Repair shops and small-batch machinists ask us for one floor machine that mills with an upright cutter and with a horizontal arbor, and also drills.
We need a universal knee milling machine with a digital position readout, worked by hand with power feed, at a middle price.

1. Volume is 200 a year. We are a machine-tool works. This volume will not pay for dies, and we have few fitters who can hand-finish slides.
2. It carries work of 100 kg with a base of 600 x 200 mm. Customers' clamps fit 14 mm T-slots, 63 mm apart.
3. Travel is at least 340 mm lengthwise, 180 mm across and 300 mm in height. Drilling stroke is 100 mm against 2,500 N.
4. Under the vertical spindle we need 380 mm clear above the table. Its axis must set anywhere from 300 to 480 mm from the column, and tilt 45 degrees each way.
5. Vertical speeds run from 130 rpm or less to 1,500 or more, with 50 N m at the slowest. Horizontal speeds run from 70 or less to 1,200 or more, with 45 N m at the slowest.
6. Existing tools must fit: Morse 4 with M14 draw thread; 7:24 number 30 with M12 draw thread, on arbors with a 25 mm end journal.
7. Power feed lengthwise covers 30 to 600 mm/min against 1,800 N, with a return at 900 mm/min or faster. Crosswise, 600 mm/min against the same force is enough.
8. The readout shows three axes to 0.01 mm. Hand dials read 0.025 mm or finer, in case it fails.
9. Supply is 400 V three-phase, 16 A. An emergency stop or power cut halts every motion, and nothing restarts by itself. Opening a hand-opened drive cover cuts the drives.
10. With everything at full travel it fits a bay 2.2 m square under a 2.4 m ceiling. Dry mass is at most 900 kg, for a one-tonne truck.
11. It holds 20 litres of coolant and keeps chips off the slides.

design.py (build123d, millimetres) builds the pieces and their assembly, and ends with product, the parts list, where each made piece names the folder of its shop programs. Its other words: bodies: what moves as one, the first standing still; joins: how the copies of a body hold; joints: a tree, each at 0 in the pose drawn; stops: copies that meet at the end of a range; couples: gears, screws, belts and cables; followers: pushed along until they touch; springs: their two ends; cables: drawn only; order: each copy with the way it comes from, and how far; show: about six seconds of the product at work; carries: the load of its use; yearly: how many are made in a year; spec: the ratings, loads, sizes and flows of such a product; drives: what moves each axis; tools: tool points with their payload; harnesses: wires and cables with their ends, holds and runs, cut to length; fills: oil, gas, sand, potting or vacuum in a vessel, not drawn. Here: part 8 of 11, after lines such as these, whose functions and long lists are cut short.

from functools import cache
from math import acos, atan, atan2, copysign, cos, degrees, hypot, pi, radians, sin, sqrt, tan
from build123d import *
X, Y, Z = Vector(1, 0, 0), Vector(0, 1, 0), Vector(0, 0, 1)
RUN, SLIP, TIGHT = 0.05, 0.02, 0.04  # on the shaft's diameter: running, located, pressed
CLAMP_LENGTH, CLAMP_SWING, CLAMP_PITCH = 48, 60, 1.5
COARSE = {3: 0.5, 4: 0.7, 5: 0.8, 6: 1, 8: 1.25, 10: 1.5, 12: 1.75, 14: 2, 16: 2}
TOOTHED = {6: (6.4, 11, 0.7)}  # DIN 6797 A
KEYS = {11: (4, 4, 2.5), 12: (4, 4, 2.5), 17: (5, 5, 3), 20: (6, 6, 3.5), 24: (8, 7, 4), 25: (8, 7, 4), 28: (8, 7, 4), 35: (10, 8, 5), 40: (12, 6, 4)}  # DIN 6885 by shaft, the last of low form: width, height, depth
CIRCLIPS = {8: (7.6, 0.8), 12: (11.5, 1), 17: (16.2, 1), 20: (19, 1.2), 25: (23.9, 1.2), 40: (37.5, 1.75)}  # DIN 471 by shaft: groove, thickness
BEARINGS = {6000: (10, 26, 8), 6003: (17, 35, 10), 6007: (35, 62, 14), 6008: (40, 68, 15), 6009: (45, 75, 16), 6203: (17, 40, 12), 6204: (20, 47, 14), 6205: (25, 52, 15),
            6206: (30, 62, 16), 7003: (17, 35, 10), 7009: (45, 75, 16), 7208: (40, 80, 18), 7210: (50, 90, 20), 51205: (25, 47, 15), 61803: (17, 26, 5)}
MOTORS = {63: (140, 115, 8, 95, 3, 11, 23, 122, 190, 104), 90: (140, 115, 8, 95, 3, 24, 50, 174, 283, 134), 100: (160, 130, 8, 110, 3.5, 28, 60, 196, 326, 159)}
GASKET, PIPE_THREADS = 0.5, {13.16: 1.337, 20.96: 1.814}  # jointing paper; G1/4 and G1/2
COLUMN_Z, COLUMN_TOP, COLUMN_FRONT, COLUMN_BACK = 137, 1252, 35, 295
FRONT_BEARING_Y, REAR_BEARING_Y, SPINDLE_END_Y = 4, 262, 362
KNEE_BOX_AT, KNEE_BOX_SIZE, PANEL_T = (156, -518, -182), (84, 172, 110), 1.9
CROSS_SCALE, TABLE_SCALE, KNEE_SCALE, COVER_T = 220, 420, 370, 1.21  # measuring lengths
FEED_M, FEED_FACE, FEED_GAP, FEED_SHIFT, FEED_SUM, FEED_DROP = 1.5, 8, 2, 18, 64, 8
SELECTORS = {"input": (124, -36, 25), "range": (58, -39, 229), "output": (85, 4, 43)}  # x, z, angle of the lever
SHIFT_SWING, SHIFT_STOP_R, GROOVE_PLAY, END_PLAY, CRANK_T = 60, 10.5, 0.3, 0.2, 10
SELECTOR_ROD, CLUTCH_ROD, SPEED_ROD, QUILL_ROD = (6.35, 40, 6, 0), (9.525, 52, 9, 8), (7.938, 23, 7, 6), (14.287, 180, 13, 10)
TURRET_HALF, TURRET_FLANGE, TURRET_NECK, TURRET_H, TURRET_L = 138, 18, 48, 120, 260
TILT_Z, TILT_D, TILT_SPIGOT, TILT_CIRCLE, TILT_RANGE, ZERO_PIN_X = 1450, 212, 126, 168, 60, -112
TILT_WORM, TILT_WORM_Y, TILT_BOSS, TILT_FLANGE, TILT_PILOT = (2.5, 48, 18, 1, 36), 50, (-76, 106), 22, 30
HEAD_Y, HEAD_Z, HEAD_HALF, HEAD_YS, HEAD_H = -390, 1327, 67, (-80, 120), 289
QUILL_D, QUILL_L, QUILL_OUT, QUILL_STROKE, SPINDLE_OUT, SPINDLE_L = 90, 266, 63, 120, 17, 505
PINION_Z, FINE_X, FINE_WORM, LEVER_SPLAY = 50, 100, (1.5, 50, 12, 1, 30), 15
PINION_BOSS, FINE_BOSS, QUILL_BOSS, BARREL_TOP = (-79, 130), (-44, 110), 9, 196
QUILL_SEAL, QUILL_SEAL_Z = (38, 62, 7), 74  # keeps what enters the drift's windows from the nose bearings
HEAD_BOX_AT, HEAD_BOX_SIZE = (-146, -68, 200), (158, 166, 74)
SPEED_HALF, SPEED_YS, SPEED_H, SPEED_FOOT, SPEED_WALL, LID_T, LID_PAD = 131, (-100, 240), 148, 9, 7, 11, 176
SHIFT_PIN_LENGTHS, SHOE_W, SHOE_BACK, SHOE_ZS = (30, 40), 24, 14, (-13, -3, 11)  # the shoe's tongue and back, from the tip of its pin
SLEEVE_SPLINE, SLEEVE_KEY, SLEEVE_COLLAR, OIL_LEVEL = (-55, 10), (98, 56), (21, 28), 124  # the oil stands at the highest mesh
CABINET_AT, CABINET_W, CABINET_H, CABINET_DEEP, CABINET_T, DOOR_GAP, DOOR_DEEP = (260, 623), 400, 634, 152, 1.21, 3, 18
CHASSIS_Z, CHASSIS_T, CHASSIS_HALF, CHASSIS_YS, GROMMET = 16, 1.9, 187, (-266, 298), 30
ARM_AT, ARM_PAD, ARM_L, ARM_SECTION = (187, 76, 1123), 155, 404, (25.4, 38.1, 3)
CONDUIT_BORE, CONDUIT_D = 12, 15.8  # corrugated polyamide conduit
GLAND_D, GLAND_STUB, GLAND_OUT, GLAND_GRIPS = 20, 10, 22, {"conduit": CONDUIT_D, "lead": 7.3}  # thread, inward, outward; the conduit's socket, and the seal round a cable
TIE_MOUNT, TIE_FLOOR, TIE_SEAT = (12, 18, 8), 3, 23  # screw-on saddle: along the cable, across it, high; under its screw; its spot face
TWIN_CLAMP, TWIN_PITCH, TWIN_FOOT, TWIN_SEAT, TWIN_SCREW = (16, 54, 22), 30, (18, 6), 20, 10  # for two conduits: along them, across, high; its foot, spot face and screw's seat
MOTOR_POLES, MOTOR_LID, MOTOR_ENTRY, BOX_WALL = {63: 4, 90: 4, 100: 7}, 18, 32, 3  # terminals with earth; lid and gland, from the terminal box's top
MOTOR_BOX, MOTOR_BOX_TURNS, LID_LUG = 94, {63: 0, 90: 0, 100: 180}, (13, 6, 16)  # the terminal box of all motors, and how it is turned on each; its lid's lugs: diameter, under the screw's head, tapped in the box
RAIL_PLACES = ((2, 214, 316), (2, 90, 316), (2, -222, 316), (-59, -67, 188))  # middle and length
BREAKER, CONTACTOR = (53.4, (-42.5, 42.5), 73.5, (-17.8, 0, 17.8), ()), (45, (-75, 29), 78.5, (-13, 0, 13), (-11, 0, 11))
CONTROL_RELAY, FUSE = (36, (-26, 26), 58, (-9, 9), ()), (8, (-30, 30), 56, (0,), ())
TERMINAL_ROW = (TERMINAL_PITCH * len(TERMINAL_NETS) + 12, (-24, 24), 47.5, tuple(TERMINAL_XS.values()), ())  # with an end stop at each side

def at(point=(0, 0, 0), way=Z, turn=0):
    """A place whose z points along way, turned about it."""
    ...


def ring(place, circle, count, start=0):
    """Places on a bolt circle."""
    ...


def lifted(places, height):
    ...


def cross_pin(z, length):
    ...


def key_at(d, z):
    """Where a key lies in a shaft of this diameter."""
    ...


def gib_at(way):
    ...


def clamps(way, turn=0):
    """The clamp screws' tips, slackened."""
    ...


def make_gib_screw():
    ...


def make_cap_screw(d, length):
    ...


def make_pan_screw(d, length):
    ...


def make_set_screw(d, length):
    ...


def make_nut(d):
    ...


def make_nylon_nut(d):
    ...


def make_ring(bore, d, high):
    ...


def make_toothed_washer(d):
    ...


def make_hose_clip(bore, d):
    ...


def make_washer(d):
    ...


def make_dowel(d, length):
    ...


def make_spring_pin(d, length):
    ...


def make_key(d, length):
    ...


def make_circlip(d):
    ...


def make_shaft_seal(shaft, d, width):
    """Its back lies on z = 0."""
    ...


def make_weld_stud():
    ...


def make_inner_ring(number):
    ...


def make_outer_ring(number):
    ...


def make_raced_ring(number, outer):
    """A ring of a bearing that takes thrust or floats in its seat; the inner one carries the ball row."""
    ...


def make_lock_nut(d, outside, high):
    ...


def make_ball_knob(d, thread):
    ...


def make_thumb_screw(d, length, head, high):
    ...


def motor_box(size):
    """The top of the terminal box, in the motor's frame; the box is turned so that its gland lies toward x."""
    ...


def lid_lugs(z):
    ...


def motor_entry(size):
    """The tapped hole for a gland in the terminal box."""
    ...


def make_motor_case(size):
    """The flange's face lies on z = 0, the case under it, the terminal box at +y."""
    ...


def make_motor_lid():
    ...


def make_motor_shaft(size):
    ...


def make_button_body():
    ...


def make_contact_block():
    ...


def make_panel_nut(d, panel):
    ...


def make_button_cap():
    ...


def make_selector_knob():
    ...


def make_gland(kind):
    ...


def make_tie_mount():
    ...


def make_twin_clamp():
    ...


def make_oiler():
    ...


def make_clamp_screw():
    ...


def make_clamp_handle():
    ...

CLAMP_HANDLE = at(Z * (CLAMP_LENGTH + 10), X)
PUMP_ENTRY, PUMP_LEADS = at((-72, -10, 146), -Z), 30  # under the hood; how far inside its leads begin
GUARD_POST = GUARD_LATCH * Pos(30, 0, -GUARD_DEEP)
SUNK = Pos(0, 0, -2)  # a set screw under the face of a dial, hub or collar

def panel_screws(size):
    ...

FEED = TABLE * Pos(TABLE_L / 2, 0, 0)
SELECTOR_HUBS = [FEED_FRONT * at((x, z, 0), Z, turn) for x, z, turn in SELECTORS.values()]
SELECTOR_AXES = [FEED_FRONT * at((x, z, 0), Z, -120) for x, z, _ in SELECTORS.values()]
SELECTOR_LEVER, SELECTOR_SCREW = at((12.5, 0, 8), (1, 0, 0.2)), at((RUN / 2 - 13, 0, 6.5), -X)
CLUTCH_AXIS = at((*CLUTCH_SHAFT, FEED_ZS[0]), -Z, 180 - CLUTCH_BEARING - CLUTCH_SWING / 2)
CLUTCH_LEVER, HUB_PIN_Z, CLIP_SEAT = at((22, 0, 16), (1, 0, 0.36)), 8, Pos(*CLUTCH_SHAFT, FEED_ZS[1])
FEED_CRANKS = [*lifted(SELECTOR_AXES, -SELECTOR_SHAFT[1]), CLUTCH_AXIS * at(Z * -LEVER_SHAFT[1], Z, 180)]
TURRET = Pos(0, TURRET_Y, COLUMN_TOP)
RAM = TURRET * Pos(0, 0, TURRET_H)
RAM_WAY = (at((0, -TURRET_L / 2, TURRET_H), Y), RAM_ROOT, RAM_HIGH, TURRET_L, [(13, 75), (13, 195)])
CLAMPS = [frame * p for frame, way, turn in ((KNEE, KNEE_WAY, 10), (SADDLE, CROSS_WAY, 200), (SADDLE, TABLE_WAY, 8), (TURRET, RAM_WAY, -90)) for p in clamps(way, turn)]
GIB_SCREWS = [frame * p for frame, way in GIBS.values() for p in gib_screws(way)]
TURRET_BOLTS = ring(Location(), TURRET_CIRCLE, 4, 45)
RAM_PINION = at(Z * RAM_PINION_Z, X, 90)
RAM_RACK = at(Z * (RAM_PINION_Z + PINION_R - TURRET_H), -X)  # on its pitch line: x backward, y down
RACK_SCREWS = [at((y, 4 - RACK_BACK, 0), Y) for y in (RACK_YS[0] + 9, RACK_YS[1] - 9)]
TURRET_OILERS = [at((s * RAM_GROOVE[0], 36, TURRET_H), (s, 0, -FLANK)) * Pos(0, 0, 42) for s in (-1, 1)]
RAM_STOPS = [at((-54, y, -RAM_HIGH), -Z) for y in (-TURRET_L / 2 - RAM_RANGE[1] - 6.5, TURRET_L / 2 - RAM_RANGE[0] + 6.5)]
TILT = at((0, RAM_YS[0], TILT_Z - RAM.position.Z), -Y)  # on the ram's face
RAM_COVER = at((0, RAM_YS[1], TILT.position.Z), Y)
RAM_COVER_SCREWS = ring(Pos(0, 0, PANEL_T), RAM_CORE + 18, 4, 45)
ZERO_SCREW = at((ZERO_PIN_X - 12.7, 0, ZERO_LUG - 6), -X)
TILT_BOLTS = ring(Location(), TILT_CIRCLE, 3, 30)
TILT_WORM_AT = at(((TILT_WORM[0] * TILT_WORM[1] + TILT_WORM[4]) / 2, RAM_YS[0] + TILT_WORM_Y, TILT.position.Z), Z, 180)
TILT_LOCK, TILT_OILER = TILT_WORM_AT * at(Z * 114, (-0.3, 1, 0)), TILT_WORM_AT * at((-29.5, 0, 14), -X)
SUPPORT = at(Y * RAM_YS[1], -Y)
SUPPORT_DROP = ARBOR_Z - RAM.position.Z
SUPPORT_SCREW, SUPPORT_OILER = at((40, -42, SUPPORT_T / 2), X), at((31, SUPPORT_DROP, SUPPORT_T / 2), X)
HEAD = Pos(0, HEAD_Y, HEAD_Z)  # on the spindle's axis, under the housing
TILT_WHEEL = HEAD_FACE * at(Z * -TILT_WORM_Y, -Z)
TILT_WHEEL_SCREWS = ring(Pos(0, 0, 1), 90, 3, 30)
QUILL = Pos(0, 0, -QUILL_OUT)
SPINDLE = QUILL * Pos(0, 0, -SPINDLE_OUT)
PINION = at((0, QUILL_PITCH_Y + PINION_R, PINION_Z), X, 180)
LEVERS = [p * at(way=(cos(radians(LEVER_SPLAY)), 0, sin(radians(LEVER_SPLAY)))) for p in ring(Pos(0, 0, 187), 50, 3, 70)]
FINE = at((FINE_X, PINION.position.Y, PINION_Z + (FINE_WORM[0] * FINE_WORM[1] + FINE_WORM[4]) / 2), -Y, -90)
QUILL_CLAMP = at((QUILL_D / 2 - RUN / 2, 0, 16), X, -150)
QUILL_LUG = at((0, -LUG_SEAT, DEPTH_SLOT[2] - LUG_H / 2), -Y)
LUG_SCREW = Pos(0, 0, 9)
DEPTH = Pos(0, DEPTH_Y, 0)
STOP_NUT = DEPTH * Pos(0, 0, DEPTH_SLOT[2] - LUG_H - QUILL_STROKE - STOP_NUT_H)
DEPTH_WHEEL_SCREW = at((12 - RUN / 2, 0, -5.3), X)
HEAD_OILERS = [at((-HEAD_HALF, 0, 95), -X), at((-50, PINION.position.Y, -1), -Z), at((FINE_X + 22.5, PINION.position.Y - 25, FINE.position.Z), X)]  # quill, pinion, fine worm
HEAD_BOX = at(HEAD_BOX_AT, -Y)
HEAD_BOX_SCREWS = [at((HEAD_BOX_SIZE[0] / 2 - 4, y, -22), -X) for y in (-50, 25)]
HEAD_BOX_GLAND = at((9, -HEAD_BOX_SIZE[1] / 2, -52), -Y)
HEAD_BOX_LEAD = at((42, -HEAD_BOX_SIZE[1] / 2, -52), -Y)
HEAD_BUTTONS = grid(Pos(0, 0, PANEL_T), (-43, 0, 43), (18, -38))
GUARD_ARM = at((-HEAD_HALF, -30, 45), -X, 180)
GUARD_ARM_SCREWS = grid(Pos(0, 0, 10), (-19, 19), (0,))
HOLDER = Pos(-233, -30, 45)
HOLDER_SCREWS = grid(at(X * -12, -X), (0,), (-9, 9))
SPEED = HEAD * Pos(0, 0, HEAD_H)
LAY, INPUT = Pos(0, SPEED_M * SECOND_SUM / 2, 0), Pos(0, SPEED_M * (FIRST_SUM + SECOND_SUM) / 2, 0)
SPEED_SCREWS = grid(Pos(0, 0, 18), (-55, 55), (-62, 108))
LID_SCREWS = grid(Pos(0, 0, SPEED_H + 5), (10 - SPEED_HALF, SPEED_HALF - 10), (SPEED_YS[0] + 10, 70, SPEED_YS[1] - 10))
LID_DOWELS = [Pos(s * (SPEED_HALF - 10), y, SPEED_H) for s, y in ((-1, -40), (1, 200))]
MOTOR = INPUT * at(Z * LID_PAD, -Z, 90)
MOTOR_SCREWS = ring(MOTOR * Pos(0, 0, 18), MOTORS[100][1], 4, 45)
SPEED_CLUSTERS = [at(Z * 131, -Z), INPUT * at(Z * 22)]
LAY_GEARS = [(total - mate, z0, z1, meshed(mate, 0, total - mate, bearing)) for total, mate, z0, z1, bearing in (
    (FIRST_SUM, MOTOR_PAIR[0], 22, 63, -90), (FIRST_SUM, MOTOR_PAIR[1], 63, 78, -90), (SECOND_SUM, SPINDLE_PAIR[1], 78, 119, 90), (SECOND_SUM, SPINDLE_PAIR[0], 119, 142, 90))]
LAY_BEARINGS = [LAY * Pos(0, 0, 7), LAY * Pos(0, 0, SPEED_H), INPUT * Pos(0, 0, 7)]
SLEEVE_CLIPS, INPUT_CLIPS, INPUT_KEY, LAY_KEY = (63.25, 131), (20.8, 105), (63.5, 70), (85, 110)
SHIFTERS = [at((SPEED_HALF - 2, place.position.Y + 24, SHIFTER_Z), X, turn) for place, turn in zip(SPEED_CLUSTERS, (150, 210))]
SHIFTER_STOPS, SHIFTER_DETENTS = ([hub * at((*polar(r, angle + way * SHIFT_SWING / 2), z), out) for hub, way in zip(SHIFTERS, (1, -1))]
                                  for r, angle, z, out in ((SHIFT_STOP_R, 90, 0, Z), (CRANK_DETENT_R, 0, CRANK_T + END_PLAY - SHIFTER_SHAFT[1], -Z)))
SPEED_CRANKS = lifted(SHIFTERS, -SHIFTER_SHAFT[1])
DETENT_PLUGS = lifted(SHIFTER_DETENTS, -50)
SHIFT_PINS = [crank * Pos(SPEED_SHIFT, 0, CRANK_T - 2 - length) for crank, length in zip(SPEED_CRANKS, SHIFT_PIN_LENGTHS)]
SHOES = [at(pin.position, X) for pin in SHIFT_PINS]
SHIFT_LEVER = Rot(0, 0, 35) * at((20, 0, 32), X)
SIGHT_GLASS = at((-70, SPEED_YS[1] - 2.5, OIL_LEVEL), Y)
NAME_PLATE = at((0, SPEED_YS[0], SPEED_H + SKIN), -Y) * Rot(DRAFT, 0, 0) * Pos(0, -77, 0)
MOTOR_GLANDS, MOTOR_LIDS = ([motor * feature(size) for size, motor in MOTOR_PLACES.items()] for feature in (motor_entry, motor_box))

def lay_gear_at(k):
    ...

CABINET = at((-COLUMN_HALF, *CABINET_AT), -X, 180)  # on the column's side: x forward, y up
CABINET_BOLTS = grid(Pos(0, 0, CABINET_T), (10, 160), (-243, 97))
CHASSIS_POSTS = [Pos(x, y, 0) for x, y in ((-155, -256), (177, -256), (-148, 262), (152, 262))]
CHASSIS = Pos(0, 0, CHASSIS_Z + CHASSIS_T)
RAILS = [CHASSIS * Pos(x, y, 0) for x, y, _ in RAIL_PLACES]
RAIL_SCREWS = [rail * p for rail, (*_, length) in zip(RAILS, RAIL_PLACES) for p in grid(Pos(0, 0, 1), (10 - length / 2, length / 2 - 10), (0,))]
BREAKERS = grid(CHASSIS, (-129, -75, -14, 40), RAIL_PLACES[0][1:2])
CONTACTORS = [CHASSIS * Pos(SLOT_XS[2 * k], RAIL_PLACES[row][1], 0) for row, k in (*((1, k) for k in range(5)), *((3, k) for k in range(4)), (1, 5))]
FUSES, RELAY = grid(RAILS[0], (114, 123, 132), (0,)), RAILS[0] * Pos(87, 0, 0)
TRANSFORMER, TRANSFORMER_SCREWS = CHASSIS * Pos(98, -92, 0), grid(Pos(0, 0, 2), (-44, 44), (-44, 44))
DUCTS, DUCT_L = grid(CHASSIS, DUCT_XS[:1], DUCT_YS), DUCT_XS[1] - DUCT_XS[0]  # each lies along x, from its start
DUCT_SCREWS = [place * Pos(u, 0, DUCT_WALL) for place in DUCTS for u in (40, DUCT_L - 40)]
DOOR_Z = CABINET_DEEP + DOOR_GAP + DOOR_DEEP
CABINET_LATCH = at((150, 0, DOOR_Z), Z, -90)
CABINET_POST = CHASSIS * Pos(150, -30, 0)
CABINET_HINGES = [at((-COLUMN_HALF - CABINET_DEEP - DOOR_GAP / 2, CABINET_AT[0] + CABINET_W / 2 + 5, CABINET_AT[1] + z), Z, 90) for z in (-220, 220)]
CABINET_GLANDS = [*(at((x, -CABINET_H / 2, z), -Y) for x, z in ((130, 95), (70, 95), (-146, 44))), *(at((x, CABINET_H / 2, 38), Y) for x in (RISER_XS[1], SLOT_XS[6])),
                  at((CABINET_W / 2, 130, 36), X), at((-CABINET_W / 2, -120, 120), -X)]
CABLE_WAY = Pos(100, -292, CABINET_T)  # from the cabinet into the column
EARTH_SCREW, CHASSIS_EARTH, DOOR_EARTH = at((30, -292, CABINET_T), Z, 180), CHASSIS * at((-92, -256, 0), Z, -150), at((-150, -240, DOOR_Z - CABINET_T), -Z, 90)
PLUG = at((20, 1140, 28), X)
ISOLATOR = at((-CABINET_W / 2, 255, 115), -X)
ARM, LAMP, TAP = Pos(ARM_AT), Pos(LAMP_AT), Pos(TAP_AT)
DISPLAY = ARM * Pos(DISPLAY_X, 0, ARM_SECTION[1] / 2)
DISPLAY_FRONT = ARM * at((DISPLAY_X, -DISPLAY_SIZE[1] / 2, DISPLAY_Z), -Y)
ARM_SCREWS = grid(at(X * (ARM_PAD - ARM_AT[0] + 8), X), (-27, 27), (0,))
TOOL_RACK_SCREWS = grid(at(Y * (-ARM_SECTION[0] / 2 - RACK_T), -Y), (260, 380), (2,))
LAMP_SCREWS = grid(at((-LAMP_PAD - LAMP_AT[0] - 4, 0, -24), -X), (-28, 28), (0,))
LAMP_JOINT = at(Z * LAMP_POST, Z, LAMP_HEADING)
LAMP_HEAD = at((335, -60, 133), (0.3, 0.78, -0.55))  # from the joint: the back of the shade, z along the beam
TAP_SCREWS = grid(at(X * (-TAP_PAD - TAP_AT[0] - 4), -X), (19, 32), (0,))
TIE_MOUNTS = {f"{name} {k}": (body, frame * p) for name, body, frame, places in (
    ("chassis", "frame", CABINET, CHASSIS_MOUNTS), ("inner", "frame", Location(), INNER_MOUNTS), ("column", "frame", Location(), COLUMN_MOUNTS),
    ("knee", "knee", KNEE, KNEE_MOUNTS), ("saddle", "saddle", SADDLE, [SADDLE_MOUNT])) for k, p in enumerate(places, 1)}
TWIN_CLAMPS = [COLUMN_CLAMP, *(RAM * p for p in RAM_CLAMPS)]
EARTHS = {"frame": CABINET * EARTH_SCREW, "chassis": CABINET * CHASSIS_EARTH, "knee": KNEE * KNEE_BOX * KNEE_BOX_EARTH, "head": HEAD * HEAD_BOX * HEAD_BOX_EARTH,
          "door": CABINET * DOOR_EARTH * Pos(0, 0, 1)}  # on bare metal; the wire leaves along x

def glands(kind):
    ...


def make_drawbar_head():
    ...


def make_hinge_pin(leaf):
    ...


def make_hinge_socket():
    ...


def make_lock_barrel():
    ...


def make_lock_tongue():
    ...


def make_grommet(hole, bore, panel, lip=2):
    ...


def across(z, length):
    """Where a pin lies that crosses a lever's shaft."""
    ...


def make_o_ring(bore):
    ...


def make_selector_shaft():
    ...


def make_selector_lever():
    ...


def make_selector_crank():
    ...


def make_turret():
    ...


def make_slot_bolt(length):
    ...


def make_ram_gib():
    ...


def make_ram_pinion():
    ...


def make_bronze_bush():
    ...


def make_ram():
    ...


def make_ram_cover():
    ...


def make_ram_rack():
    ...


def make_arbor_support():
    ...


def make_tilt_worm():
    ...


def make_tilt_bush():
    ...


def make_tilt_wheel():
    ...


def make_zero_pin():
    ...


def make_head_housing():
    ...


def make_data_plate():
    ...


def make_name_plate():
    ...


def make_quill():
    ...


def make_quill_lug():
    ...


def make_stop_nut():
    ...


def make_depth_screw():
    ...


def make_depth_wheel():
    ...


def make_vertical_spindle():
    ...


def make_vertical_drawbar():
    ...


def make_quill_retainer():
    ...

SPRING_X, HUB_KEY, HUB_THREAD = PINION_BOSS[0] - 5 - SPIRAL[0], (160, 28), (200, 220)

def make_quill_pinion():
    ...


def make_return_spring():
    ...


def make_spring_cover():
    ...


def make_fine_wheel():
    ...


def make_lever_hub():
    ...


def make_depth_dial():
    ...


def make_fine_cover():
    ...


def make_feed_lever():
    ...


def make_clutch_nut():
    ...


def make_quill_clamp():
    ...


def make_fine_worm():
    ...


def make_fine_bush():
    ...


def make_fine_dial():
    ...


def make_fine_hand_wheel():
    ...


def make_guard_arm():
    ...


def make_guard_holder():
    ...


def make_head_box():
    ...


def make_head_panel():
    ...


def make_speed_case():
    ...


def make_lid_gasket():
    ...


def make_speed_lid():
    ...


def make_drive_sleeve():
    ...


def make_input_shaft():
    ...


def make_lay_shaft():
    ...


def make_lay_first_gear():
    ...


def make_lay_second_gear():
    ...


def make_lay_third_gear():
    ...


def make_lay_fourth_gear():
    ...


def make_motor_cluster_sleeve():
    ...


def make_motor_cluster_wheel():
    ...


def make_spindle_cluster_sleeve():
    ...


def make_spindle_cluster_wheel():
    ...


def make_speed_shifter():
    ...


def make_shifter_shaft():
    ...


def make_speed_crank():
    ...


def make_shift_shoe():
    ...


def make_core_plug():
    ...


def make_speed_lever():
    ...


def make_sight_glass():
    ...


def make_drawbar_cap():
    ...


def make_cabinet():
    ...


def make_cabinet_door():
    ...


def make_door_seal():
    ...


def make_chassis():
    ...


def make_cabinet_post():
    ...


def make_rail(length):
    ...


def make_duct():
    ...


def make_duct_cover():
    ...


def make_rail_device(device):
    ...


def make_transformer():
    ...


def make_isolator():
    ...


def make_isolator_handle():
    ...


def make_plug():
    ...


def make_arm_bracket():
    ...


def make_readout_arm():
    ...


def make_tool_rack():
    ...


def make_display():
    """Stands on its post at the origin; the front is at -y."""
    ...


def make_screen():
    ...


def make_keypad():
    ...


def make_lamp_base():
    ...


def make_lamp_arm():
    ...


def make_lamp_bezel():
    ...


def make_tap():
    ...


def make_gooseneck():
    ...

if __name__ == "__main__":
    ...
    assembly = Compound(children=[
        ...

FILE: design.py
        *[FEED * p * SELECTOR_SCREW * SUNK * make_set_screw(5, 6) for p in SELECTOR_HUBS],  # Set screw M5x6
        *[FEED * p * make_selector_shaft() for p in SELECTOR_AXES],  # Selector shaft
        *[FEED * p * make_o_ring(7.5) for p in lifted([*SELECTOR_HUBS, CLUTCH_AXIS], -5)],  # Selector seal
        *[FEED * p * SELECTOR_LEVER * make_selector_lever() for p in SELECTOR_HUBS],  # Selector lever
        *[FEED * p * make_selector_crank() for p in FEED_CRANKS],  # Selector crank
        *[FEED * p * across(CRANK_T / 2, 16) * make_spring_pin(3, 16) for p in FEED_CRANKS],  # Crank pin
        *[FEED * p * Pos(FEED_SHIFT, 0, -25) * make_dowel(6, 35) for p in FEED_CRANKS[:3]],  # Selector pin
        TURRET * make_turret(),  # Turret-1
        *[TURRET * p * make_oiler() for p in TURRET_OILERS],  # Ball oiler
        *[TURRET * p * make_slot_bolt(50) for p in TURRET_BOLTS],  # Turret bolt
        *[TURRET * p * make_washer(12) for p in lifted(TURRET_BOLTS, TURRET_FLANGE)],  # Washer M12
        *[TURRET * p * make_nut(12) for p in lifted(TURRET_BOLTS, TURRET_FLANGE + 2.5)],  # Nut M12
        TURRET * gib_at(RAM_WAY) * make_ram_gib(),  # Ram gib-1
        *[p * make_gib_screw() for p in GIB_SCREWS],  # Gib screw
        TURRET * RAM_PINION * make_ram_pinion(),  # Ram pinion-1
        *[p * make_bronze_bush() for p in (TURRET * RAM_PINION * Pos(0, 0, -TURRET_HALF), HEAD * PINION * Pos(0, 0, 40.2), RAM * SUPPORT * Pos(0, SUPPORT_DROP, 6))],  # Bronze bush
        *[p * make_clamp_screw() for p in CLAMPS],  # Clamp screw
        *[p * CLAMP_HANDLE * make_clamp_handle() for p in CLAMPS],  # Clamp handle
        RAM * make_ram(),  # Ram-1
        RAM * RAM_COVER * make_ram_cover(),  # Ram cover-1
        *[RAM * RAM_COVER * p * make_pan_screw(5, 10) for p in RAM_COVER_SCREWS],  # Pan screw M5x10
        *[RAM * p * make_oiler() for p in (TILT_OILER, SUPPORT * SUPPORT_OILER)],  # Ball oiler
        RAM * RAM_RACK * make_ram_rack(),  # Ram rack-1
        *[RAM * RAM_RACK * p * make_cap_screw(6, 20) for p in RACK_SCREWS],  # Cap screw M6x20
        *[RAM * p * make_cap_screw(8, 16) for p in RAM_STOPS],  # Cap screw M8x16
        RAM * SUPPORT * make_arbor_support(),  # Arbor support-1
        RAM * SUPPORT * SUPPORT_SCREW * make_cap_screw(10, 70),  # Cap screw M10x70
        RAM * TILT_WORM_AT * make_tilt_worm(),  # Tilt worm-1
        RAM * TILT_WORM_AT * Pos(0, 0, TILT_BOSS[0]) * make_tilt_bush(),  # Tilt bush-1
        RAM * TILT_LOCK * Pos(0, 0, 30) * make_thumb_screw(8, 22, 28, 12),  # Tilt lock knob-1
        HEAD * make_head_housing(),  # Head housing-1
        *[HEAD * p * make_oiler() for p in HEAD_OILERS],  # Ball oiler
        HEAD * at(Z * (5 - QUILL_BOSS), -Z) * make_shaft_seal(QUILL_D - RUN, 98, 5),  # Quill wiper-1
        HEAD * TILT_WHEEL * make_tilt_wheel(),  # Tilt wheel-1
        *[HEAD * TILT_WHEEL * p * make_cap_screw(8, 35) for p in TILT_WHEEL_SCREWS],  # Cap screw M8x35
        *[RAM * TILT * p * make_slot_bolt(55) for p in TILT_BOLTS],  # Head bolt
        *[RAM * TILT * p * make_washer(12) for p in lifted(TILT_BOLTS, TILT_FLANGE)],  # Washer M12
        *[RAM * TILT * p * make_nut(12) for p in lifted(TILT_BOLTS, TILT_FLANGE + 2.5)],  # Nut M12
        RAM * TILT * Pos(ZERO_PIN_X, 0, 0) * make_zero_pin(),  # Zero pin-1
        RAM * TILT * ZERO_SCREW * make_cap_screw(4, 10),  # Cap screw M4x10
        HEAD * at((0, HEAD_YS[0], 131), -Y) * make_data_plate(),  # Data plate-1
        HEAD * QUILL * make_quill(),  # Quill-1
        HEAD * QUILL * make_quill_retainer(),  # Quill retainer-1
        HEAD * QUILL * Pos(0, 0, 2) * make_shaft_seal(52, 62, 8),  # Spindle seal-1
        HEAD * QUILL * Pos(0, 0, QUILL_SEAL_Z - QUILL_SEAL[2]) * make_shaft_seal(*QUILL_SEAL),  # Quill seal-1
        HEAD * SPINDLE * make_vertical_spindle(),  # Vertical spindle-1
        *[HEAD * QUILL * Pos(0, 0, z) * make_raced_ring(7009, False) for z in (12, 28)],  # Quill nose inner ring
        *[HEAD * QUILL * Pos(0, 0, z) * make_raced_ring(7009, True) for z in (12, 28)],  # Quill nose outer ring
        HEAD * QUILL * Pos(0, 0, 44) * make_lock_nut(45, 65, 14),  # Spindle lock nut-1
        HEAD * QUILL * Pos(0, 0, 245) * make_inner_ring(6206),  # Quill top inner ring-1
        HEAD * QUILL * Pos(0, 0, 245) * make_outer_ring(6206),  # Quill top outer ring-1
        HEAD * SPINDLE * Pos(0, 0, SPINDLE_L) * make_vertical_drawbar(),  # Vertical drawbar-1
        HEAD * SPINDLE * Pos(0, 0, SPINDLE_L) * make_drawbar_head(),  # Drawbar head-2
        HEAD * SPINDLE * cross_pin(SPINDLE_L + 7, 20) * make_spring_pin(4, 20),  # Spring pin 4x20
        HEAD * QUILL_LUG * make_quill_lug(),  # Quill lug-1
        HEAD * QUILL_LUG * LUG_SCREW * make_cap_screw(8, 20),  # Cap screw M8x20
        HEAD * STOP_NUT * make_stop_nut(),  # Stop nut-1
        HEAD * DEPTH * make_depth_screw(),  # Depth screw-1
        HEAD * DEPTH * make_depth_wheel(),  # Depth wheel-1
        HEAD * DEPTH * DEPTH_WHEEL_SCREW * SUNK * make_set_screw(5, 6),  # Set screw M5x6
        HEAD * QUILL_CLAMP * make_quill_clamp(),  # Quill clamp-1
        HEAD * PINION * make_quill_pinion(),  # Quill pinion-1
        HEAD * PINION * key_at(20, HUB_KEY[0]) * make_key(20, HUB_KEY[1]),  # Lever hub key-1
        HEAD * PINION * at(Z * FINE_X, Z, -90) * make_fine_wheel(),  # Fine wheel-1
        HEAD * PINION * make_lever_hub(),  # Lever hub-1
        HEAD * PINION * Pos(0, 0, 130.5) * make_depth_dial(),  # Depth dial-1
        HEAD * PINION * at((34, 0, 142.5), X) * SUNK * make_set_screw(5, 6),  # Set screw M5x6
        *[HEAD * PINION * p * make_feed_lever() for p in LEVERS],  # Feed lever
        *[HEAD * PINION * p * make_ball_knob(40, 10) for p in lifted(LEVERS, QUILL_ROD[1])],  # Feed lever knob
        HEAD * PINION * at(Z * 203, Z, 80) * make_clutch_nut(),  # Clutch nut-1
        HEAD * PINION * Pos(0, 0, 124) * make_fine_cover(),  # Fine cover-1
        HEAD * PINION * Pos(0, 0, SPRING_X) * make_return_spring(),  # Return spring-1
        HEAD * PINION * at(Z * -HEAD_HALF, -Z) * make_spring_cover(),  # Spring cover-1
        HEAD * PINION * at((0, RUN / 2 - 33, -HEAD_HALF - 6), -Y) * make_set_screw(5, 6),  # Set screw M5x6
        HEAD * FINE * make_fine_worm(),  # Fine worm-1
        HEAD * FINE * Pos(0, 0, 70) * make_fine_bush(),  # Fine bush-1
        HEAD * FINE * Pos(0, 0, 110.3) * make_fine_dial(),  # Fine dial-1
        HEAD * FINE * Pos(0, 0, 130) * make_fine_hand_wheel(),  # Fine hand wheel-1
        *[HEAD * FINE * at((12 - RUN / 2, 0, z), X) * make_set_screw(5, 6) for z in (122.3, 140)],  # Set screw M5x6
        HEAD * GUARD_ARM * make_guard_arm(),  # Guard arm-1
        *[HEAD * GUARD_ARM * p * make_cap_screw(6, 20) for p in GUARD_ARM_SCREWS],  # Cap screw M6x20
        HEAD * HOLDER * make_guard_holder(),  # Guard holder-1
        *[HEAD * HOLDER * p * make_cap_screw(5, 40) for p in HOLDER_SCREWS],  # Guard holder screw
        HEAD * HOLDER * at((-33, 0, -22), -X) * make_thumb_screw(5, 28, 20, 16),  # Guard thumb screw-1
        HEAD * HEAD_BOX * make_head_box(),  # Head box-1
        *[HEAD * HEAD_BOX * p * make_cap_screw(6, 12) for p in HEAD_BOX_SCREWS],  # Cap screw M6x12
        HEAD * HEAD_BOX * HEAD_BOX_GLAND * Pos(0, 0, CABINET_T - 4) * make_panel_nut(20, CABINET_T),  # Ring nut
        HEAD * HEAD_BOX * make_head_panel(),  # Head panel-1
        *[HEAD * HEAD_BOX * p * make_pan_screw(4, 12) for p in panel_screws(HEAD_BOX_SIZE)],  # Pan screw M4x12
        *[HEAD * HEAD_BOX * HEAD_BUTTONS[k] * make_button_body() for k in (0, 1, 2, 4, 5)],  # Head button
        *[HEAD * HEAD_BOX * HEAD_BUTTONS[k] * make_button_cap() for k in (0, 4)],  # Start button cap
        *[HEAD * HEAD_BOX * HEAD_BUTTONS[k] * make_button_cap() for k in (1, 5)],  # Stop button cap
        HEAD * HEAD_BOX * HEAD_BUTTONS[2] * make_button_cap(),  # Reverse button cap-1
        HEAD * HEAD_BOX * HEAD_BUTTONS[3] * make_button_body(),  # Selector switch
        HEAD * HEAD_BOX * HEAD_BUTTONS[3] * make_selector_knob(),  # Selector switch knob
        *[HEAD * HEAD_BOX * p * make_panel_nut(22, PANEL_T) for p in HEAD_BUTTONS],  # Button nut
        *[HEAD * HEAD_BOX * p * make_contact_block() for p in HEAD_BUTTONS],  # Contact block
        SPEED * make_speed_case(),  # Speed case-1
        *[SPEED * p * make_cap_screw(8, 35) for p in SPEED_SCREWS],  # Cap screw M8x35
        SPEED * make_speed_lid(),  # Speed lid-1
        *[SPEED * p * make_cap_screw(6, 20) for p in LID_SCREWS],  # Cap screw M6x20
        *[SPEED * p * make_spring_pin(3, 10) for p in lifted(SHIFTER_STOPS, -6)],  # Spring pin 3x10
        SPEED * Pos(0, 0, SPEED_H - GASKET) * make_lid_gasket(),  # Lid gasket-1
        *[SPEED * p * make_dowel(6, 20) for p in lifted(LID_DOWELS, -11)],  # Pin 6x20
        *[SPEED * p * make_ring(8.2, 14, 1) for p in lifted(SPEED_SCREWS, -1)],  # Sealing ring
        SPEED * SIGHT_GLASS * make_sight_glass(),  # Sight glass
        SPEED * Pos(0, 0, SPEED_H + 20) * make_drawbar_cap(),  # Drawbar cap-1
        SPEED * NAME_PLATE * make_name_plate(),  # Name plate-1
        SPEED * Pos(0, 0, -3) * make_shaft_seal(40, 62, 7),  # Sleeve seal-1
        SPEED * make_drive_sleeve(),  # Drive sleeve-1
        SPEED * key_at(40, SLEEVE_KEY[0]) * make_key(40, SLEEVE_KEY[1]),  # Sleeve key-1
        *[SPEED * Pos(0, 0, z) * make_circlip(40) for z in SLEEVE_CLIPS],  # Sleeve circlip
        SPEED * Pos(0, 0, 6) * make_inner_ring(6008),  # Sleeve inner ring-1
        SPEED * Pos(0, 0, SPEED_H) * make_raced_ring(6007, False),  # Sleeve top inner ring-1
        SPEED * Pos(0, 0, 6) * make_outer_ring(6008),  # Sleeve outer ring-1
        SPEED * Pos(0, 0, SPEED_H) * make_raced_ring(6007, True),  # Sleeve top outer ring-1
        SPEED * SPEED_CLUSTERS[0] * make_spindle_cluster_sleeve(),  # Spindle cluster sleeve-1
        SPEED * SPEED_CLUSTERS[0] * make_spindle_cluster_wheel(),  # Spindle cluster wheel-1
        SPEED * LAY * make_lay_shaft(),  # Lay shaft-1
        SPEED * LAY * key_at(25, LAY_KEY[0]) * make_key(25, LAY_KEY[1]),  # Lay key-1
        SPEED * lay_gear_at(0) * make_lay_first_gear(),  # Lay first gear-1
        SPEED * lay_gear_at(1) * make_lay_second_gear(),  # Lay second gear-1
        SPEED * lay_gear_at(2) * make_lay_third_gear(),  # Lay third gear-1
        SPEED * lay_gear_at(3) * make_lay_fourth_gear(),  # Lay fourth gear-1
        SPEED * LAY * Pos(0, 0, LAY_GEARS[3][2]) * make_circlip(25),  # Lay circlip-1
        *[SPEED * p * make_raced_ring(6203, False) for p in LAY_BEARINGS],  # Speed inner ring
        *[SPEED * p * make_raced_ring(6203, True) for p in LAY_BEARINGS],  # Speed outer ring
        SPEED * INPUT * make_input_shaft(),  # Input shaft-1
        SPEED * INPUT * key_at(20, INPUT_KEY[0]) * make_key(20, INPUT_KEY[1]),  # Input key-1
        *[SPEED * INPUT * Pos(0, 0, z) * make_circlip(20) for z in INPUT_CLIPS],  # Circlip 20
        SPEED * INPUT * Pos(0, 0, SPEED_H) * make_raced_ring(6009, False),  # Input inner ring-1
        SPEED * INPUT * Pos(0, 0, SPEED_H) * make_raced_ring(6009, True),  # Input outer ring-1
        SPEED * SPEED_CLUSTERS[1] * make_motor_cluster_sleeve(),  # Motor cluster sleeve-1
        SPEED * SPEED_CLUSTERS[1] * make_motor_cluster_wheel(),  # Motor cluster wheel-1
        SPEED * MOTOR * make_motor_case(100),  # Spindle motor case-1
        SPEED * MOTOR * make_motor_shaft(100),  # Spindle motor shaft-1
        *[SPEED * p * make_cap_screw(8, 30) for p in MOTOR_SCREWS],  # Cap screw M8x30
        *[SPEED * p * make_speed_shifter() for p in SHIFTERS],  # Speed shifter
        *[SPEED * p * make_shifter_shaft() for p in SHIFTERS],  # Shifter shaft
        *[SPEED * p * across(HUB_PIN_Z, 30) * make_spring_pin(4, 30) for p in SHIFTERS],  # Spring pin 4x30
        *[SPEED * p * across(CRANK_T / 2, 20) * make_spring_pin(4, 20) for p in SPEED_CRANKS],  # Spring pin 4x20
        *[SPEED * p * make_o_ring(11.5) for p in lifted(SHIFTERS, -5)],  # Shifter seal
        *[SPEED * p * make_speed_crank() for p in SPEED_CRANKS],  # Speed crank
        SPEED * SHIFT_PINS[0] * make_dowel(8, SHIFT_PIN_LENGTHS[0]),  # Spindle shift pin-1
        SPEED * SHIFT_PINS[1] * make_dowel(8, SHIFT_PIN_LENGTHS[1]),  # Motor shift pin-1
        *[SPEED * p * make_shift_shoe() for p in SHOES],  # Shift shoe
        *[SPEED * p * make_core_plug() for p in DETENT_PLUGS],  # Core plug
        *[SPEED * p * SHIFT_LEVER * make_speed_lever() for p in SHIFTERS],  # Speed lever
        *[SPEED * p * SHIFT_LEVER * Pos(0, 0, SPEED_ROD[1]) * make_ball_knob(20, 6) for p in SHIFTERS],  # Speed lever knob
        CABINET * make_cabinet(),  # Cabinet-1
        *[CABINET * p * make_cap_screw(8, 16) for p in CABINET_BOLTS],  # Cap screw M8x16
        CABINET * CABLE_WAY * make_grommet(GROMMET, 24, CABINET_T),  # Cabinet grommet-1
        CABINET * DOOR_EARTH * make_weld_stud(),  # Earth stud-1
        CABINET * DOOR_EARTH * Pos(0, 0, 1 + TOOTHED[6][2]) * make_nut(6),  # Earth nut-1
        CABINET * CHASSIS_EARTH * at(Z * -CHASSIS_T, -Z) * make_nut(6),  # Earth nut-2
        *[CABINET * p * make_ring(6, 14, CHASSIS_Z - CABINET_T) for p in lifted(CHASSIS_POSTS, CABINET_T)],  # Chassis post
        CABINET * Pos(0, 0, CHASSIS_Z) * make_chassis(),  # Chassis-1
        *[CABINET * CHASSIS * p * make_cap_screw(6, 12) for p in CHASSIS_POSTS],  # Cap screw M6x12
        *[CABINET * p * make_rail(RAIL_PLACES[0][2]) for p in RAILS[:3]],  # Rail
        CABINET * RAILS[3] * make_rail(RAIL_PLACES[3][2]),  # Short rail-1
        *[CABINET * p * make_pan_screw(4, 10) for p in RAIL_SCREWS],  # Pan screw M4x10
        *[CABINET * p * make_rail_device(BREAKER) for p in BREAKERS],  # Breaker
        *[CABINET * p * make_rail_device(CONTACTOR) for p in CONTACTORS],  # Contactor
        CABINET * RELAY * make_rail_device(CONTROL_RELAY),  # Control relay-1
        CABINET * RAILS[2] * make_rail_device(TERMINAL_ROW),  # Terminal row-1
        *[CABINET * p * make_rail_device(FUSE) for p in FUSES],  # Fuse terminal
        CABINET * TRANSFORMER * make_transformer(),  # Transformer-1
        *[CABINET * TRANSFORMER * p * make_pan_screw(4, 10) for p in TRANSFORMER_SCREWS],  # Pan screw M4x10
        CABINET * ISOLATOR * make_isolator(),  # Isolator-1
        CABINET * ISOLATOR * make_isolator_handle(),  # Isolator handle-1
        *[CABINET * p * make_panel_nut(20, CABINET_T) for p in CABINET_GLANDS],  # Ring nut
        PLUG * make_plug(),  # Mains plug-1
        CABINET * CABINET_POST * make_cabinet_post(),  # Cabinet post-1
        CABINET * CABINET_POST * at(Z * -CHASSIS_T, -Z) * make_nut(8),  # Nut M8
        CABINET * Pos(0, 0, CABINET_DEEP) * make_door_seal(),  # Door seal-1
        *[p * make_hinge_pin(14) for p in CABINET_HINGES],  # Cabinet hinge pin

        CABINET * at(Z * DOOR_Z, -Z) * make_cabinet_door(),  # Cabinet door-1
        *[p * make_hinge_socket() for p in CABINET_HINGES],  # Hinge socket
        CABINET * CABINET_LATCH * make_lock_barrel(),  # Lock barrel
        CABINET * CABINET_LATCH * make_panel_nut(20, CABINET_T),  # Ring nut
        CABINET * CABINET_LATCH * make_lock_tongue(),  # Lock tongue
        ARM * make_arm_bracket(),  # Arm bracket-1
        *[ARM * p * make_cap_screw(8, 20) for p in ARM_SCREWS],  # Cap screw M8x20
        ARM * Pos(0, 0, 27) * make_cap_screw(10, 70),  # Cap screw M10x70
        ARM * at(Z * -27, -Z) * make_nylon_nut(10),  # Arm pivot nut-1
        ARM * make_readout_arm(),  # Readout arm-1
        ARM * make_tool_rack(),  # Tool rack-1
        *[ARM * p * make_pan_screw(5, 10) for p in TOOL_RACK_SCREWS],  # Pan screw M5x10
        DISPLAY * make_display(),  # Display-1
        DISPLAY_FRONT * Pos(-70, 107, -2) * make_screen(),  # Display screen-1
        DISPLAY_FRONT * Pos(65, 86, -1) * make_keypad(),  # Display keypad-1
        DISPLAY * at(Z * -ARM_SECTION[1], -Z) * make_cap_screw(8, 50),  # Display screw-1
        LAMP * make_lamp_base(),  # Lamp base-1
        *[LAMP * p * make_cap_screw(5, 16) for p in LAMP_SCREWS],  # Cap screw M5x16
        LAMP * LAMP_JOINT * make_lamp_arm(),  # Lamp arm-1
        LAMP * LAMP_JOINT * LAMP_HEAD * make_lamp_bezel(),  # Lamp bezel-1
        LAMP * LAMP_JOINT * LAMP_HEAD * Pos(0, 0, 126) * make_ring(0, 80, 3),  # Lamp glass-1
        TAP * make_tap(),  # Coolant tap-1
        *[TAP * p * make_cap_screw(5, 16) for p in TAP_SCREWS],  # Cap screw M5x16
        TAP * make_gooseneck(),  # Coolant pipe-1
        TAP * at(Z * -44, Z, 90) * make_hose_clip(19, 25),  # Hose clip
        *[p * make_gland("conduit") for p in glands("conduit")],  # Cable gland
        *[p * make_gland("lead") for p in glands("lead")],  # Lead gland
        HEAD * HEAD_BOX * HEAD_BOX_LEAD * Pos(0, 0, CABINET_T - 4) * make_panel_nut(20, CABINET_T),  # Ring nut
        *[p * make_motor_lid() for p in MOTOR_LIDS],  # Motor lid
        *[lid * p * make_pan_screw(4, 12) for lid in MOTOR_LIDS for p in lid_lugs(LID_LUG[1] - MOTOR_LID)],  # Pan screw M4x12
        *[CABINET * p * make_duct() for p in DUCTS],  # Duct
        *[CABINET * p * make_duct_cover() for p in DUCTS],  # Duct cover
        *[CABINET * p * make_pan_screw(4, 10) for p in DUCT_SCREWS],  # Pan screw M4x10
        *[p * make_tie_mount() for _, p in TIE_MOUNTS.values()],  # Tie mount
        *[p * Pos(0, 0, TIE_FLOOR) * make_pan_screw(4, 10) for _, p in TIE_MOUNTS.values()],  # Pan screw M4x10
        *[p * make_twin_clamp() for p in TWIN_CLAMPS],  # Conduit clamp
        *[p * make_cap_screw(6, 20) for p in lifted(TWIN_CLAMPS, TWIN_SCREW)],  # Cap screw M6x20
        *[p * make_toothed_washer(6) for p in EARTHS.values()],  # Earth washer
        *[p * make_cap_screw(6, 12) for p in lifted(list(EARTHS.values())[:-1], TOOTHED[6][2])],  # Cap screw M6x12
    ])


# ---- The product
WHITE, BLACK, GREY = "#dcdedd paint", "#1d1d20 paint", "#6c6e70 paint"
IRON, STEEL, ALLOY, MILD, SHEET, BRONZE = "cast iron", "steel C45", "alloy steel 42CrMo4", "mild steel S235", "steel DC01", "bronze CuSn12"
BRIGHT, DARK = "bright steel", "blackened steel"


def made(material, finish, **more):
    return {"material": material, "finish": finish, **more}


def standard(name, finish=DARK):
    return {"bought": name, "finish": finish}


def unit(name, material, finish, grams, **more):
    return {"bought": name, "material": material, "finish": finish, "grams": grams, **more}


def spot(place, point=(0, 0, 0)):
    return [round(v, 4) for v in (place * Pos(point)).position]


def heading(place):
    return [round(v, 6) for v in Plane(place).z_dir]


def thread(male, d, z0, z1, pitch=None, place=Location()):
    return {"male": male, "d": d, "pitch": pitch or COARSE[d], "from": spot(place, (0, 0, z0)), "to": spot(place, (0, 0, z1))}


def tapped(places, d, depth):
    return [thread(False, d, 0, -depth, place=place) for place in places]


def key(d, length):
    width, height, _ = KEYS[d]
    return unit(f"parallel key DIN6885 A {width} x {height} x {length}, steel C45", STEEL, BRIGHT, round(width * height * length * 0.0075, 1))


def circlip(d):
    groove, thick = CIRCLIPS[d]
    return unit(f"shaft circlip DIN 471 {d} x {thick}, groove {groove} x {thick + 0.1:g}", "spring steel", DARK, round(d * d / 280, 1), flexible=True)


def spring_pin(d, length):
    return unit(f"slotted spring pin ISO 8752 {d} x {length}, heavy duty", "spring steel", DARK, round(d * d * length / 270, 1))


def lip_seal(shaft, d, width):
    return unit(f"rotary shaft seal {shaft} x {d} x {width}, type A, nbr", "rubber NBR", "black rubber", round((d * d - shaft * shaft) * width / 800))


def lever_threads(bar, length, shank, tip):
    return [thread(True, tip, length + 2, length + 1.3 * tip)]


def ball_bearing(number):
    return standard(f"BEARING {number}", "ground steel")


def groove_bearing(number, grams):
    return unit("deep groove ball bearing {}, {} x {} x {}".format(number, *BEARINGS[number]), "bearing steel 100Cr6", "ground steel", grams)


def angular_bearing(number, grams):
    return unit("angular contact bearing {}, {} x {} x {}".format(number, *BEARINGS[number]), "bearing steel 100Cr6", "ground steel", grams)


def gland_thread(place=Location(), male=False):
    return thread(male, GLAND_D, 0, -GLAND_STUB, 1.5, place)


def motor_threads(size):
    flange = [] if size == 63 else ring(Location(), MOTORS[size][1], 4, 45)
    return tapped(flange, MOTORS[size][2], 2 * MOTORS[size][2]) + [gland_thread(motor_entry(size))] + tapped([motor_box(size) * p for p in lid_lugs(-MOTOR_LID)], 4, 10)


def clamp_threads(way):
    return [thread(False, 10, 14, 32, place=place) for place in clamps(way)]


def device(name, finish):
    return unit(name, "PA6", finish, 14, threads=[thread(True, 22, -1, -14, 1.5)])


def hard_pin(d, length):
    return unit(f"hardened dowel pin ISO 8734 {d} x {length}", "hardened steel", BRIGHT, round(0.0062 * d * d * length, 1))


def panel_nut(d, panel):
    return unit(f"ring nut M{d} x 1.5", "PA6", "grey plastic", 3, threads=[thread(False, d, -panel, -panel - 5, 1.5)])


def joint(name, kind, on, moves, place, span=None, **more):
    """A joint along the place's z."""
    return {"name": name, "type": kind, "on": on, "moves": moves, "at": spot(place), "axis": heading(place), **({"range": list(span)} if span else {}), **more}


def clamp_joint(name, on, place):
    return joint(name, "screw", on, name, place, (-CLAMP_SWING, 0), pitch=CLAMP_PITCH)


def couple(follows, drive, ratio, *between, **more):
    return {"follows": follows, "drive": drive, "ratio": ratio, "between": list(between), **more}


def stop(name, value, *between):
    return {"joint": name, "at": value, "between": copies(*between)}


def route(start, *runs, end, straight=32):
    """It leaves each end, a body and a place, along the place's z; a run is a body and the points that move with it."""
    first, last = ([(body, (place * Pos(0, 0, z)).position) for z in (0, straight)] for body, place in (start, end))
    stations = [*first, *((body, Vector(p)) for body, *points in runs for p in points), *last[::-1]]
    chords = [(b - a).normalized() for (_, a), (_, b) in zip(stations, stations[1:])]
    ways = [*chords[:1] * 2, *((u + v).normalized() for u, v in zip(chords[1:], chords[2:-1])), *chords[-1:] * 2]
    return [[body, [round(v, 1) for v in p], [round(v, 3) for v in way]] for (body, p), way in zip(stations, ways)]


def cable(d, finish, way):
    return {"d": d, "finish": finish, "through": way}


def copies(*names):
    """A name stands for all its copies, a name with a number for one of them."""
    return [copy for name in names for use, _, k in [name.rpartition("-")] for copy in COPIES.get(name) or [COPIES[use][int(k) - 1] if use in COPIES else name]]


def put(names, way=None, travel=60, **more):
    step = {"put": copies(*names.split(", ")), **more}
    return step if way is None else {**step, "from": heading(way) if isinstance(way, Location) else list(way), "travel": travel}


def each(name, places, travel=40, first=1):
    """Copies that go in one by one, each along its own axis."""
    return [put(f"{name}-{first + k}", place, travel) for k, place in enumerate(places)]


def group(name, *steps):
    return {"group": name, "steps": list(steps)}


def joined(kind, *pairs):
    """Joins, copy by copy, or of all copies to one."""
    sides = [(copies(a), copies(b)) for a, b in pairs]
    return [[a, others[k % len(others)], kind] for firsts, others in sides for k, a in enumerate(firsts)]


BELT_MOTOR_NAME = "IEC induction motor 90L B14, 1.1 kW, 940 rpm, 230/400 V"
HINGE_NAME, LOCK_NAME = "weld-on hinge 10 x 60, steel", "quarter-turn cam lock 20, slotted"
HINGE_SOCKET = unit(HINGE_NAME, MILD, WHITE, 14)
LOCK_BARREL = unit(LOCK_NAME, "zinc", "chrome", 35, threads=[thread(True, 20, 0, -18, 1.5)])
LOCK_TONGUE = unit(LOCK_NAME, "zinc", "chrome", 30)
HOSE_CLIP = unit("worm drive hose clip 16-25", "stainless steel 304", BRIGHT, 13)
FEED_UNIT_NAME = "milling machine power feed unit, gear motor 110 V 95 W, 0 to 200 rpm, 15 N m"
THRUST_NAME, HANDLE_NAME = "thrust ball bearing 51205", "revolving handle 21 x 81, M8"
WHEEL_NAME = "safety disc hand wheel 160, phenolic, with spring-out dog clutch, bore 17 with keyway"
SELECTOR_NAME, STOP_NAME = "selector switch head 22 mm, 3 positions with detents", "emergency stop head 22 mm, 40 mm mushroom, twist release"
CROSS_SCALE_NAME, TABLE_SCALE_NAME, KNEE_SCALE_NAME = (f"linear scale slim, measures {length}, 5 micron, 5 V" for length in (CROSS_SCALE, TABLE_SCALE, KNEE_SCALE))
GLAND_UNITS = {kind: unit(name, "PA6", "black plastic", 12, threads=[gland_thread(male=True)]) for kind, name in (
    ("conduit", f"conduit gland M20 x 1.5 for corrugated conduit {CONDUIT_D}, nylon, IP66"), ("lead", "cable gland M20 x 1.5, grips 6 to 12, nylon, IP68"))}
CONTACTS = unit("clip-on holder for 22 mm devices with up to three contacts, spring terminals, 240 V 3 A", "PA6", "grey plastic", 19)  # each has the contacts that its terminals name
SPACER = unit("spacer sleeve 4.3 x 8 x 30", "aluminium", "aluminium", 3)
BALL_OILER = unit("press-in ball oiler 6", "brass", "brass", 1)
TABLE_SWITCH_NAME, CROSS_SWITCH_NAME = "limit switch, sprung roller plunger, 1 NC, 240 V 3 A, with leads", "limit switch of the feed unit, two sprung plungers, 125 V 5 A, with lead"
KNEE_SELECTORS = ["belt motor switch", "feed motor switch"]
CROSS_SWITCHES = ["front cross switch", "rear cross switch"]
WHEEL_BODIES = ["cross screw", "table screw", "table screw"]
HAND_WHEELS = ["cross wheel", "left wheel", "right wheel"]
FEED_MOTOR_NAME = "three-phase flange motor IEC 63 B5, 0.18 kW, 1350 rpm, 400 V"
SELECTOR_SWITCH, SELECTOR_KNOB = device(SELECTOR_NAME, "chrome"), unit(SELECTOR_NAME, "PA6", "black plastic", 7)
OIL_GLASS = unit("oil sight glass G1/2 with seal", "brass", "brass", 30, threads=[thread(True, 20.96, 0, -7, PIPE_THREADS[20.96])])
PLUG_THREAD, PLUNGER_NAME = thread(True, 13.16, 0, -8, PIPE_THREADS[13.16]), "ball plunger M8 x 16, slot, steel, heavy spring, 36 to 60 N"
PAPER = made("card", "#8a7a5c plastic")
GEAR = made(STEEL, BRIGHT)
FEED_SHAFTS = [f"feed {k} shaft" for k in ("first", "second", "third") for _ in range(2)]
SELECTOR_BODIES = [f"{name} selector" for name in SELECTORS]
MOTOR_NAME = "IEC pole-changing induction motor 100L B14, 0.85/1.5 kW, 710/1400 rpm, 400 V"
BUTTON_NAME = "industrial push button 22 mm, momentary, flush"
SHIFT_BODIES, SHOE_BODIES = ["front speed lever", "rear speed lever"], ["front shift shoe", "rear shift shoe"]
CLAMP_BODIES = ["knee clamp", "saddle clamp", "left table clamp", "right table clamp", "front ram clamp", "rear ram clamp"]
FEED_LEVERS = [*SELECTOR_BODIES, "feed lever"]
DETENT_BODIES = [f"{name} detent" for name in FEED_LEVERS + SHIFT_BODIES]
MOUNT_BODIES = [body for body, _ in TIE_MOUNTS.values()]
DISPLAY_NAME, LAMP_NAME = "digital readout, 3 axes, 230 V 15 W", "jointed halogen machine lamp 24 V 50 W"
TAP_NAME, ISOLATOR_NAME = "coolant tap G1/4 with flexible metal pipe and nozzle", "lockable main switch 16 A, 3-pole, 400 V"

# Each piece: the body of each of its copies, and what it is.
PARTS = {
    "Base": (["frame"], made(IRON, BLACK, inside=WHITE)),
    "Strainer": (["frame"], made(SHEET, DARK)),
    "Chip basket": (["frame"], unit("strainer basket 84 x 70 with rim, stainless mesh 0.5", "stainless steel 304", BRIGHT, 60)),
    "Tank lid": (["frame"], made("galvanised steel DX51D", "zinc steel")),
    "Tank plug": (["frame"], unit("screw plug DIN 910 G1/2 with seal", MILD, "zinc steel", 60, threads=[thread(True, 20.96, 0, -12, PIPE_THREADS[20.96])])),
    "Strainer screw": (["frame"] * 2, standard("ISO7045 M4x10")),
    "Hose tail": (["frame"], unit("bulkhead hose tail M20 x 1.5 for 15 bore", "PA6", "black plastic", 8, threads=[thread(True, 20, 0, -10, 1.5)])),
    "Hose tail nut": (["frame"], panel_nut(20, CABINET_T)),
    "Coolant pump": (["frame"], unit("coolant immersion pump 12 L/min, 112 deep, 40 W, 400 V, with leads", "PA6-GF30", "black plastic", 2800, threads=[gland_thread(PUMP_ENTRY)])),
    "Pump screw": (["frame"] * 4, standard("ISO4762 M6x20")),
    "Hose clip": (["frame"], HOSE_CLIP),
    "Column": (["frame"], made("cast iron GJL-300", WHITE, threads=tapped([GUARD_POST], 8, 22))),
    "Column dowel": (["frame"] * 2, standard("ISO2338 10x30")),
    "Column washer": (["frame"] * 4, standard("ISO7089 M16", BRIGHT)),
    "Column bolt": (["frame"] * 4, standard("ISO4017 M16x70")),
    "Horizontal spindle": (["horizontal spindle"], made(ALLOY, "ground steel", threads=[thread(True, 40, REAR_BEARING_Y + 18, COLUMN_BACK - 1, 1.5)])),
    "Drive key": (["horizontal spindle"] * 2, made(STEEL, DARK)),
    "Drive key screw": (["horizontal spindle"] * 2, standard("ISO4762 M6x20")),
    "Arbor front inner ring": (["horizontal spindle"], angular_bearing(7210, 258)),
    "Arbor front outer ring": (["frame"], angular_bearing(7210, 212)),
